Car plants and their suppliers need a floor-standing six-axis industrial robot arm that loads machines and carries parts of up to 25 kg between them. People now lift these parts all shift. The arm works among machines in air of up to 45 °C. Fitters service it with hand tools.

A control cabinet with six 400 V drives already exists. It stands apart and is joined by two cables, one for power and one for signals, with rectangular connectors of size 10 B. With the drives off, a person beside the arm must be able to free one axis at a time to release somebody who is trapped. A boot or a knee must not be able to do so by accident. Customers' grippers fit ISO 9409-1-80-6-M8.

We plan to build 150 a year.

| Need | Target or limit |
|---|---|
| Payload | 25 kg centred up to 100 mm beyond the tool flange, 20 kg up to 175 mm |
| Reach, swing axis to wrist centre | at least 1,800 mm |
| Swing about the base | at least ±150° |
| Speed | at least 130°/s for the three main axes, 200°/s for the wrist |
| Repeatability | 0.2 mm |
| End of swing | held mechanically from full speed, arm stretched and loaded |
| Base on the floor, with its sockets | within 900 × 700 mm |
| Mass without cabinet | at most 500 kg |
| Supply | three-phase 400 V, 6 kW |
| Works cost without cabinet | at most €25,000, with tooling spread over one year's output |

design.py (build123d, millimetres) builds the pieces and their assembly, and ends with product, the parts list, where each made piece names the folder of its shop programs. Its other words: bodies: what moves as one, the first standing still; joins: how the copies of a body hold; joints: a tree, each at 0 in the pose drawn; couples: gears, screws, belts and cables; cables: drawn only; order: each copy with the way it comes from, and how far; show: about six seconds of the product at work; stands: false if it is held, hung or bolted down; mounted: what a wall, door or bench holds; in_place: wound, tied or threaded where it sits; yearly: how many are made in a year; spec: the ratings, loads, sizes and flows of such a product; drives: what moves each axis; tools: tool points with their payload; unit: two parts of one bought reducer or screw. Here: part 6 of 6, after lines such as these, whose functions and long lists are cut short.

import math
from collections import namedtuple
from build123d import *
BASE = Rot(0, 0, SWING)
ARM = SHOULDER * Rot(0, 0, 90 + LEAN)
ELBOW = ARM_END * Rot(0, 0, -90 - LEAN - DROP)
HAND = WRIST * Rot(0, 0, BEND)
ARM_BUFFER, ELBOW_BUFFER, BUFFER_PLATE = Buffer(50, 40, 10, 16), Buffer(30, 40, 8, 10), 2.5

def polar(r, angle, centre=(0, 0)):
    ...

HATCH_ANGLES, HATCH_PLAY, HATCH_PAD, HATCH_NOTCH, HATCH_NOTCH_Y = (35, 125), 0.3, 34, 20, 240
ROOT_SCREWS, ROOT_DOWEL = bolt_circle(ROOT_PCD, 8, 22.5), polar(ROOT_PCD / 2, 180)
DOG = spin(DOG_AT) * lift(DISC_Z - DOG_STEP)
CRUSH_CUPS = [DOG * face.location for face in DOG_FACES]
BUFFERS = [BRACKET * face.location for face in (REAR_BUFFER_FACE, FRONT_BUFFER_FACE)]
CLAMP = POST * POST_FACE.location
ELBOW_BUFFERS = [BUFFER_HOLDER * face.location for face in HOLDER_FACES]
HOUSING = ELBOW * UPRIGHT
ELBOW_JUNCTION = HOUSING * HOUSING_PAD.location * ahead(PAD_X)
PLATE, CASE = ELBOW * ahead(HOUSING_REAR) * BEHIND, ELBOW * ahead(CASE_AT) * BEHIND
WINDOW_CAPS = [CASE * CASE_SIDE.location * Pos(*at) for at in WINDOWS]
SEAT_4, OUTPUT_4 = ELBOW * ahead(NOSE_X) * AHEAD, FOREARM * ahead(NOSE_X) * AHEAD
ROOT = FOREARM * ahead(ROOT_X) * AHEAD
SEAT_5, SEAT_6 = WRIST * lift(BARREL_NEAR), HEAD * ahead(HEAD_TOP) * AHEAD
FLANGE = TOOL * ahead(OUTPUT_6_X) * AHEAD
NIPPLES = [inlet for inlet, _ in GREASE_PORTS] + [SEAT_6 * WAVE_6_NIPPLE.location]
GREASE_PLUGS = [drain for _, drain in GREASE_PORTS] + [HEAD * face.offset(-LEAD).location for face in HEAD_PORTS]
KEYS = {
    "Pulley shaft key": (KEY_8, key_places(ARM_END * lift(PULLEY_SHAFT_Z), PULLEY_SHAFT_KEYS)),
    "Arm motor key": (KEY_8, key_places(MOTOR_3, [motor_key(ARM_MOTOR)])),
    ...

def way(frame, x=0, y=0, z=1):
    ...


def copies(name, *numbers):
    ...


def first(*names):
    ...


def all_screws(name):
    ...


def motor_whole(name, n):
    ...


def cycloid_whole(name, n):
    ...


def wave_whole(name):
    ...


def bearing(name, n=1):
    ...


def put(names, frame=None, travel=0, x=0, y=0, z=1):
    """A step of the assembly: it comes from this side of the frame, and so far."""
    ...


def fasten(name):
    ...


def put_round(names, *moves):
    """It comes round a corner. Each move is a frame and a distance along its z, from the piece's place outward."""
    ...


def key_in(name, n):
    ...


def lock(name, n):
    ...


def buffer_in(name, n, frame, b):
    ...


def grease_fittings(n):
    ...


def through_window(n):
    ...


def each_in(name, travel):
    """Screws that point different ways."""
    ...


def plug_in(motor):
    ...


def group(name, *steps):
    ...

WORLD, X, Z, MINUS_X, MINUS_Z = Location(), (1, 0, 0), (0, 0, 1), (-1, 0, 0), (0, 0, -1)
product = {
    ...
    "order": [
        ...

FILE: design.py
        group("turret", put("Turret disc-1"), put("Turret cheek-1", WORLD, 30), put(first("Rear wall", "Front wall"), WORLD, 350),
              put("Buffer bracket-1", ARM, 40), put("Stop dog-1", DOG, 30, 1, 0, 0),
              *[buffer_in("Buffer", n, frame, ARM_BUFFER) for n, frame in enumerate(BUFFERS, 1)],
              *[put(f"Crush cup-{n}", frame, 60) for n, frame in enumerate(CRUSH_CUPS, 1)], *each_in("Crush cup screw", 45),
              put("Harness drum-1", WORLD, 20, z=-1), fasten("Harness drum screw"),
              put("Range switch-1", ARM, 30), fasten("Switch screw"), grease_fittings(1), grease_fittings(2)),
        put("@turret", WORLD, 120), fasten("Disc screw"), put("Big O-ring-2", WORLD, 350),
        # The harness goes in last, the way that it is changed: down through the disc's window, and it is laid round the ring through the hatch while axis 1 is turned.
        *[through_window(n) for n in (1, 2)], fasten("Turret clamp screw"),
        put("Collar hatch-1", BASE, 120, *polar(1, sum(HATCH_ANGLES) / 2), 0), fasten("Hatch screw"), fasten("Harness clamp screw"),
        group("swing motor", put(motor_whole("Big motor", 1)), put("Big reducer input gear-1", WORLD, 50, z=-1), put("Swing gear screw-1", WORLD, 90, z=-1)),
        put("@swing motor", WORLD, 450), fasten("Swing motor screw"),
        put("Turret junction box-1", WORLD, 60, 0, 1, 0), fasten("Turret box screw"), fasten("Terminal rail screw"), plug_in(1),
        group("upper arm", put("Inner skin-1"), put(first("Shoulder hub", "Elbow hub"), ARM, 130),
              put("Arm edge-1", ARM, 110), put("Arm edge-2", ARM, 110), put("Outer skin-1", ARM, 30),
              put("Stop lug-1", ARM, 110), put("Zero mark-1", ARM, 30, 1, 0, 0), put("Hoist block-1", ARM, 60), put("Buffer holder-1", ARM, 40, z=-1),
              *[buffer_in("Elbow buffer", n, frame, ELBOW_BUFFER) for n, frame in enumerate(ELBOW_BUFFERS, 1)], grease_fittings(3),
              put(cycloid_whole("Big reducer", 2), ARM, 140), fasten("Shoulder reducer screw"), put("Big O-ring-3", ARM, 20, z=-1),
              group("pulley shaft", put("Pulley shaft-1"), put(bearing("Pulley bearing"), ARM, 50, z=-1), key_in("Pulley shaft key", 1), key_in("Pulley shaft key", 2),
                    put("Elbow reducer input gear-1", ARM, 40, z=-1), put("Elbow gear screw-1", ARM, 60, z=-1)),
              put("@pulley shaft", ARM, 100, z=-1),
              group("arm motor", put("Motor plate-1"), put(motor_whole("Arm motor", 1), ARM, 60, z=-1), fasten("Arm motor screw"), put("Pulley spacer-1", ARM, 60), key_in("Arm motor key", 1),
                    put("Arm pulley-1", ARM, 40), put("Pulley end washer-2", ARM, 20), fasten("Motor end screw"), lock("Set screw M4", 1), plug_in(3)),
              put("@arm motor", ARM, 80, z=-1), put(copies("Motor plate washer", 1, 2, 3, 4), ARM, 20, z=-1), fasten("Motor plate screw"),
              put("Conduit post-1", ARM, 30, z=-1), fasten("Conduit post screw"), put("Conduit clamp-1", CLAMP, 30), fasten("Clamp screw")),
        put("@upper arm", ARM, 360), fasten("Cheek screw"), put("Big O-ring-4", ARM, 300, z=-1),
        group("shoulder motor", put(motor_whole("Big motor", 2)), put("Big reducer input gear-2", ARM, 50), put("Shoulder gear screw-1", ARM, 90)),
        put("@shoulder motor", ARM, 450, z=-1), fasten("Shoulder motor screw"), plug_in(2),
        group("forearm and wrist", put("Elbow housing-1"), put("Gauge post-1", HOUSING, 20),
              put(cycloid_whole("Elbow reducer", 1) + first("Elbow reducer input seal"), ELBOW, 40), fasten("Elbow reducer screw"),
              put("Lug dowel-1", ELBOW, 70), put("Elbow lug-1", ELBOW, 40), fasten("Elbow lug screw"),
              put(["Elbow O-ring-1", *copies("Grease way O-ring", 1, 2)], ELBOW, 20),
              group("reducer 4", put("Drive tube-1"), put(first("Rear tube bearing cup", "Rear tube bearing needles"), PLATE, 30), put(bearing("Drive tube bearing"), PLATE, 60),
                    key_in("Drive tube key", 1), put(wave_whole("Reducer 4"), SEAT_4, 30), lock("Set screw M4", 7)),
              put("@reducer 4", SEAT_4, 350), fasten("Reducer 4 screw"),
              put("Bearing plate-1", PLATE, 60), fasten("Bearing plate screw"),
              put_round("Tube key-3", (KEYS["Tube key"][1][2], 5), (PLATE, 40)), put("Drive tube pulley-1", PLATE, 40),
              put("Root hub-1", SEAT_4, 30), fasten("Root hub screw"), put("Link dowel-1", ROOT, 20),
              group("forearm tube", put("Root flange-1"), put("Forearm tube-1", ROOT, 20), put("Ear flange-1", ROOT, 20)), put("@forearm tube", ROOT, 20),
              *[put(screw) | {"path": [[35 * v for v in way(ROOT)], [80 * v for v in way(ROOT, x, y, 0)]]} for screw, (x, y) in zip(all_screws("Root flange screw"), ROOT_SCREWS)],
              group("inner tube", put("Inner tube-1"), put("Steady bush-1", PLATE, 520), *each_in("Bush screw", 15),
                    put(first("Needle bearing cup", "Needle bearing needles"), PLATE, 20), put("Rear tube bearing inner ring-1", PLATE, 60)),
              put("@inner tube", ROOT, 900), put("Bearing sleeve-1", ROOT, 130), put(bearing("Front tube bearing"), ROOT, 40), put(copies("Keeper washer", 1, 2), ROOT, 20), fasten("Keeper screw"),
              key_in("Tube key", 2), put("Big bevel gear-1", ROOT, 30), lock("Set screw M4", 5),
              key_in("Tube key", 1), put("Inner tube pulley-1", PLATE, 40), lock("Set screw M4", 4),
              group("central shaft", put("Central shaft-1"), put(["Needle bearing cup-2", "Needle bearing needles-2"], ROOT, 40),
                    put("Thrust washer-2", ROOT, 30), key_in("Shaft key", 2), put("Small bevel gear-1", ROOT, 20), lock("Set screw M3", 1)),
              put("@central shaft", ROOT, 1010), put("Thrust washer-1", PLATE, 30), key_in("Shaft key", 1), put("Coupling-1", PLATE, 30), fasten("Coupling screw"),
              put(copies("Case belt", 1, 2)) | {"in_place": "threaded"},
              group("belt case", put("Belt case-1"), put(copies("Case dowel", 1, 2), PLATE, 20, z=-1)),
              put("@belt case", PLATE, 120), fasten("Belt case screw"),
              *[step for n in (1, 2) for step in (group(f"motor {n + 3}", put(motor_whole("Wrist motor", n)), put(f"Motor pulley-{n}", SEAT_4, 30), lock("Set screw M4", n + 1)),
                                                  put(f"@motor {n + 3}", PLATE, 120))],
              put(copies("Belt motor washer", *range(1, 9)), PLATE, 200), fasten("Belt motor screw"),
              put(motor_whole("Wrist motor", 3), PLATE, 200), fasten("Wrist motor screw"), fasten("Access plug"), put(copies("Window cap", 1, 2), WINDOW_CAPS[0], 20), plug_in(4), plug_in(5), plug_in(6),
              put("Elbow junction box-1", ELBOW_JUNCTION, 20), fasten("Elbow box screw"),
              group("wrist carrier", put("Wrist carrier-1"), put("Link dowel-2", PLATE, 20)), put("@wrist carrier", ROOT, 140), fasten("Ear screw"),
              group("cross shaft 1", put("Cross shaft-1"), key_in("Shaft key", 3), put("Small bevel gear-2", HAND, 30, z=-1), lock("Set screw M3", 2),
                    put(bearing("Cross shaft bearing", 1), HAND, 20, z=-1)),
              put("@cross shaft 1", HAND, 200, z=-1),
              group("reducer 5", put(wave_whole("Reducer 5") + first("Reducer 5 inner seal")), put("Big bevel gear-2", HAND, 30, z=-1), lock("Set screw M4", 6)),
              put("@reducer 5", HAND, 120), fasten("Reducer 5 screw"), put(bearing("Cross shaft bearing", 2), HAND, 50),
              put("Far cover-1", HAND, 50, z=-1), fasten("Far cover screw"), grease_fittings(4), put("Gap ring-1", HAND, 80),
              group("hand", put("Wrist head-1"), put("Link dowel-3", HAND, 20),
                    # Both bearings are pressed on at the bench, with the seal between them. A sleeve that clears the upper one then presses the seal into the head.
                    group("cross shaft 2", put("Cross shaft-2"), put(bearing("Cross shaft bearing", 4), HAND, 50), put("Head seal-1", HAND, 110, z=-1),
                          key_in("Shaft key", 5), put("Small bevel gear-3", HAND, 30, z=-1), lock("Set screw M3", 3), put(bearing("Cross shaft bearing", 3), HAND, 20, z=-1)),
                    put("@cross shaft 2", HAND, 110),
                    group("reducer 6", put(wave_whole("Reducer 6")), put("Small bevel gear-4", SEAT_6, 20, z=-1), lock("Set screw M3", 4)), put("@reducer 6", SEAT_6, 60), fasten("Reducer 6 screw"),
                    *[put(f"Grease plug-{n}", GREASE_PLUGS[n - 1], 15) for n in (5, 6)], put("Grease nipple-5", NIPPLES[4], 15),
                    group("side housing", put("Side housing-1"), put(copies("Cross shaft wave washer", 1, 2), HAND, 40, z=-1)),
                    put("@side housing", HAND, 70), put(copies("Head washer", 1, 2, 3, 4), HAND, 30), fasten("Head screw")),
              put("@hand", HAND, 200), fasten("Side housing screw"), key_in("Shaft key", 4), key_in("Shaft key", 6),
              group("hand belt", put(copies("Hand pulley", 1, 2)), put("Hand belt-1") | {"in_place": "threaded"}),  # fixed centres: it goes on together with its pulleys
              put("@hand belt", HAND, 40), lock("Set screw M3", 5), lock("Set screw M3", 6),
              put("Side gasket-1", HAND, 10), put("Side cover-1", HAND, 10), fasten("Side cover screw"), put("Sealing cap-1", HAND, 20, 0, 1, 0),
              put("Output dowel-1", FLANGE, 20), put("Tool flange-1", FLANGE, 20), fasten("Tool flange screw"), put("Flange dowel-1", FLANGE, 20), put("Adapter plate-1", FLANGE, 20), fasten("Adapter screw")),
        put("@forearm and wrist", ARM, 450, z=-1), fasten("Elbow hub screw"),
        # The slack belt is laid round the motor's pulley and the loose second one; with the motor slid toward the elbow, that goes on its shaft.
        put("Arm pulley-2", ARM, 90), put("Arm belt-1") | {"in_place": "threaded"}, put("Pulley end washer-1", ARM, 60), fasten("Pulley end screw"),
        put(first("Shoulder cover", "Elbow cover", "Service gasket"), ARM, 20), put("Service cover-1", ARM, 20),
        fasten("Shoulder cover screw"), fasten("Elbow cover screw"), fasten("Service cover screw"),
    ],
    "show": [
        {"move": {"axis 2": -45, "axis 3": 70, "axis 5": -104}, "seconds": 1.2},
        {"move": {"axis 1": 100, "axis 2": -85, "axis 3": 95, "axis 5": -175}, "seconds": 1.4},
        {"move": {"axis 2": -50, "axis 3": 110, "axis 4": 120, "axis 6": 200}, "seconds": 1.2},
        {"move": {"axis 1": -75, "axis 2": -80, "axis 3": 85, "axis 4": 8, "axis 6": -190}, "seconds": 1.6},
        {"move": {"axis 1": 0, "axis 2": 0, "axis 3": 0, "axis 4": 0, "axis 5": 0, "axis 6": 0}, "seconds": 1.4},
    ],
    "stands": False,
    "mounted": first("Floor plate"),
    "spec": {"grams": 390000, "volts": 400, "watts": 6000, "mates": [["Tool flange-1", "PCD 80"]]},
}
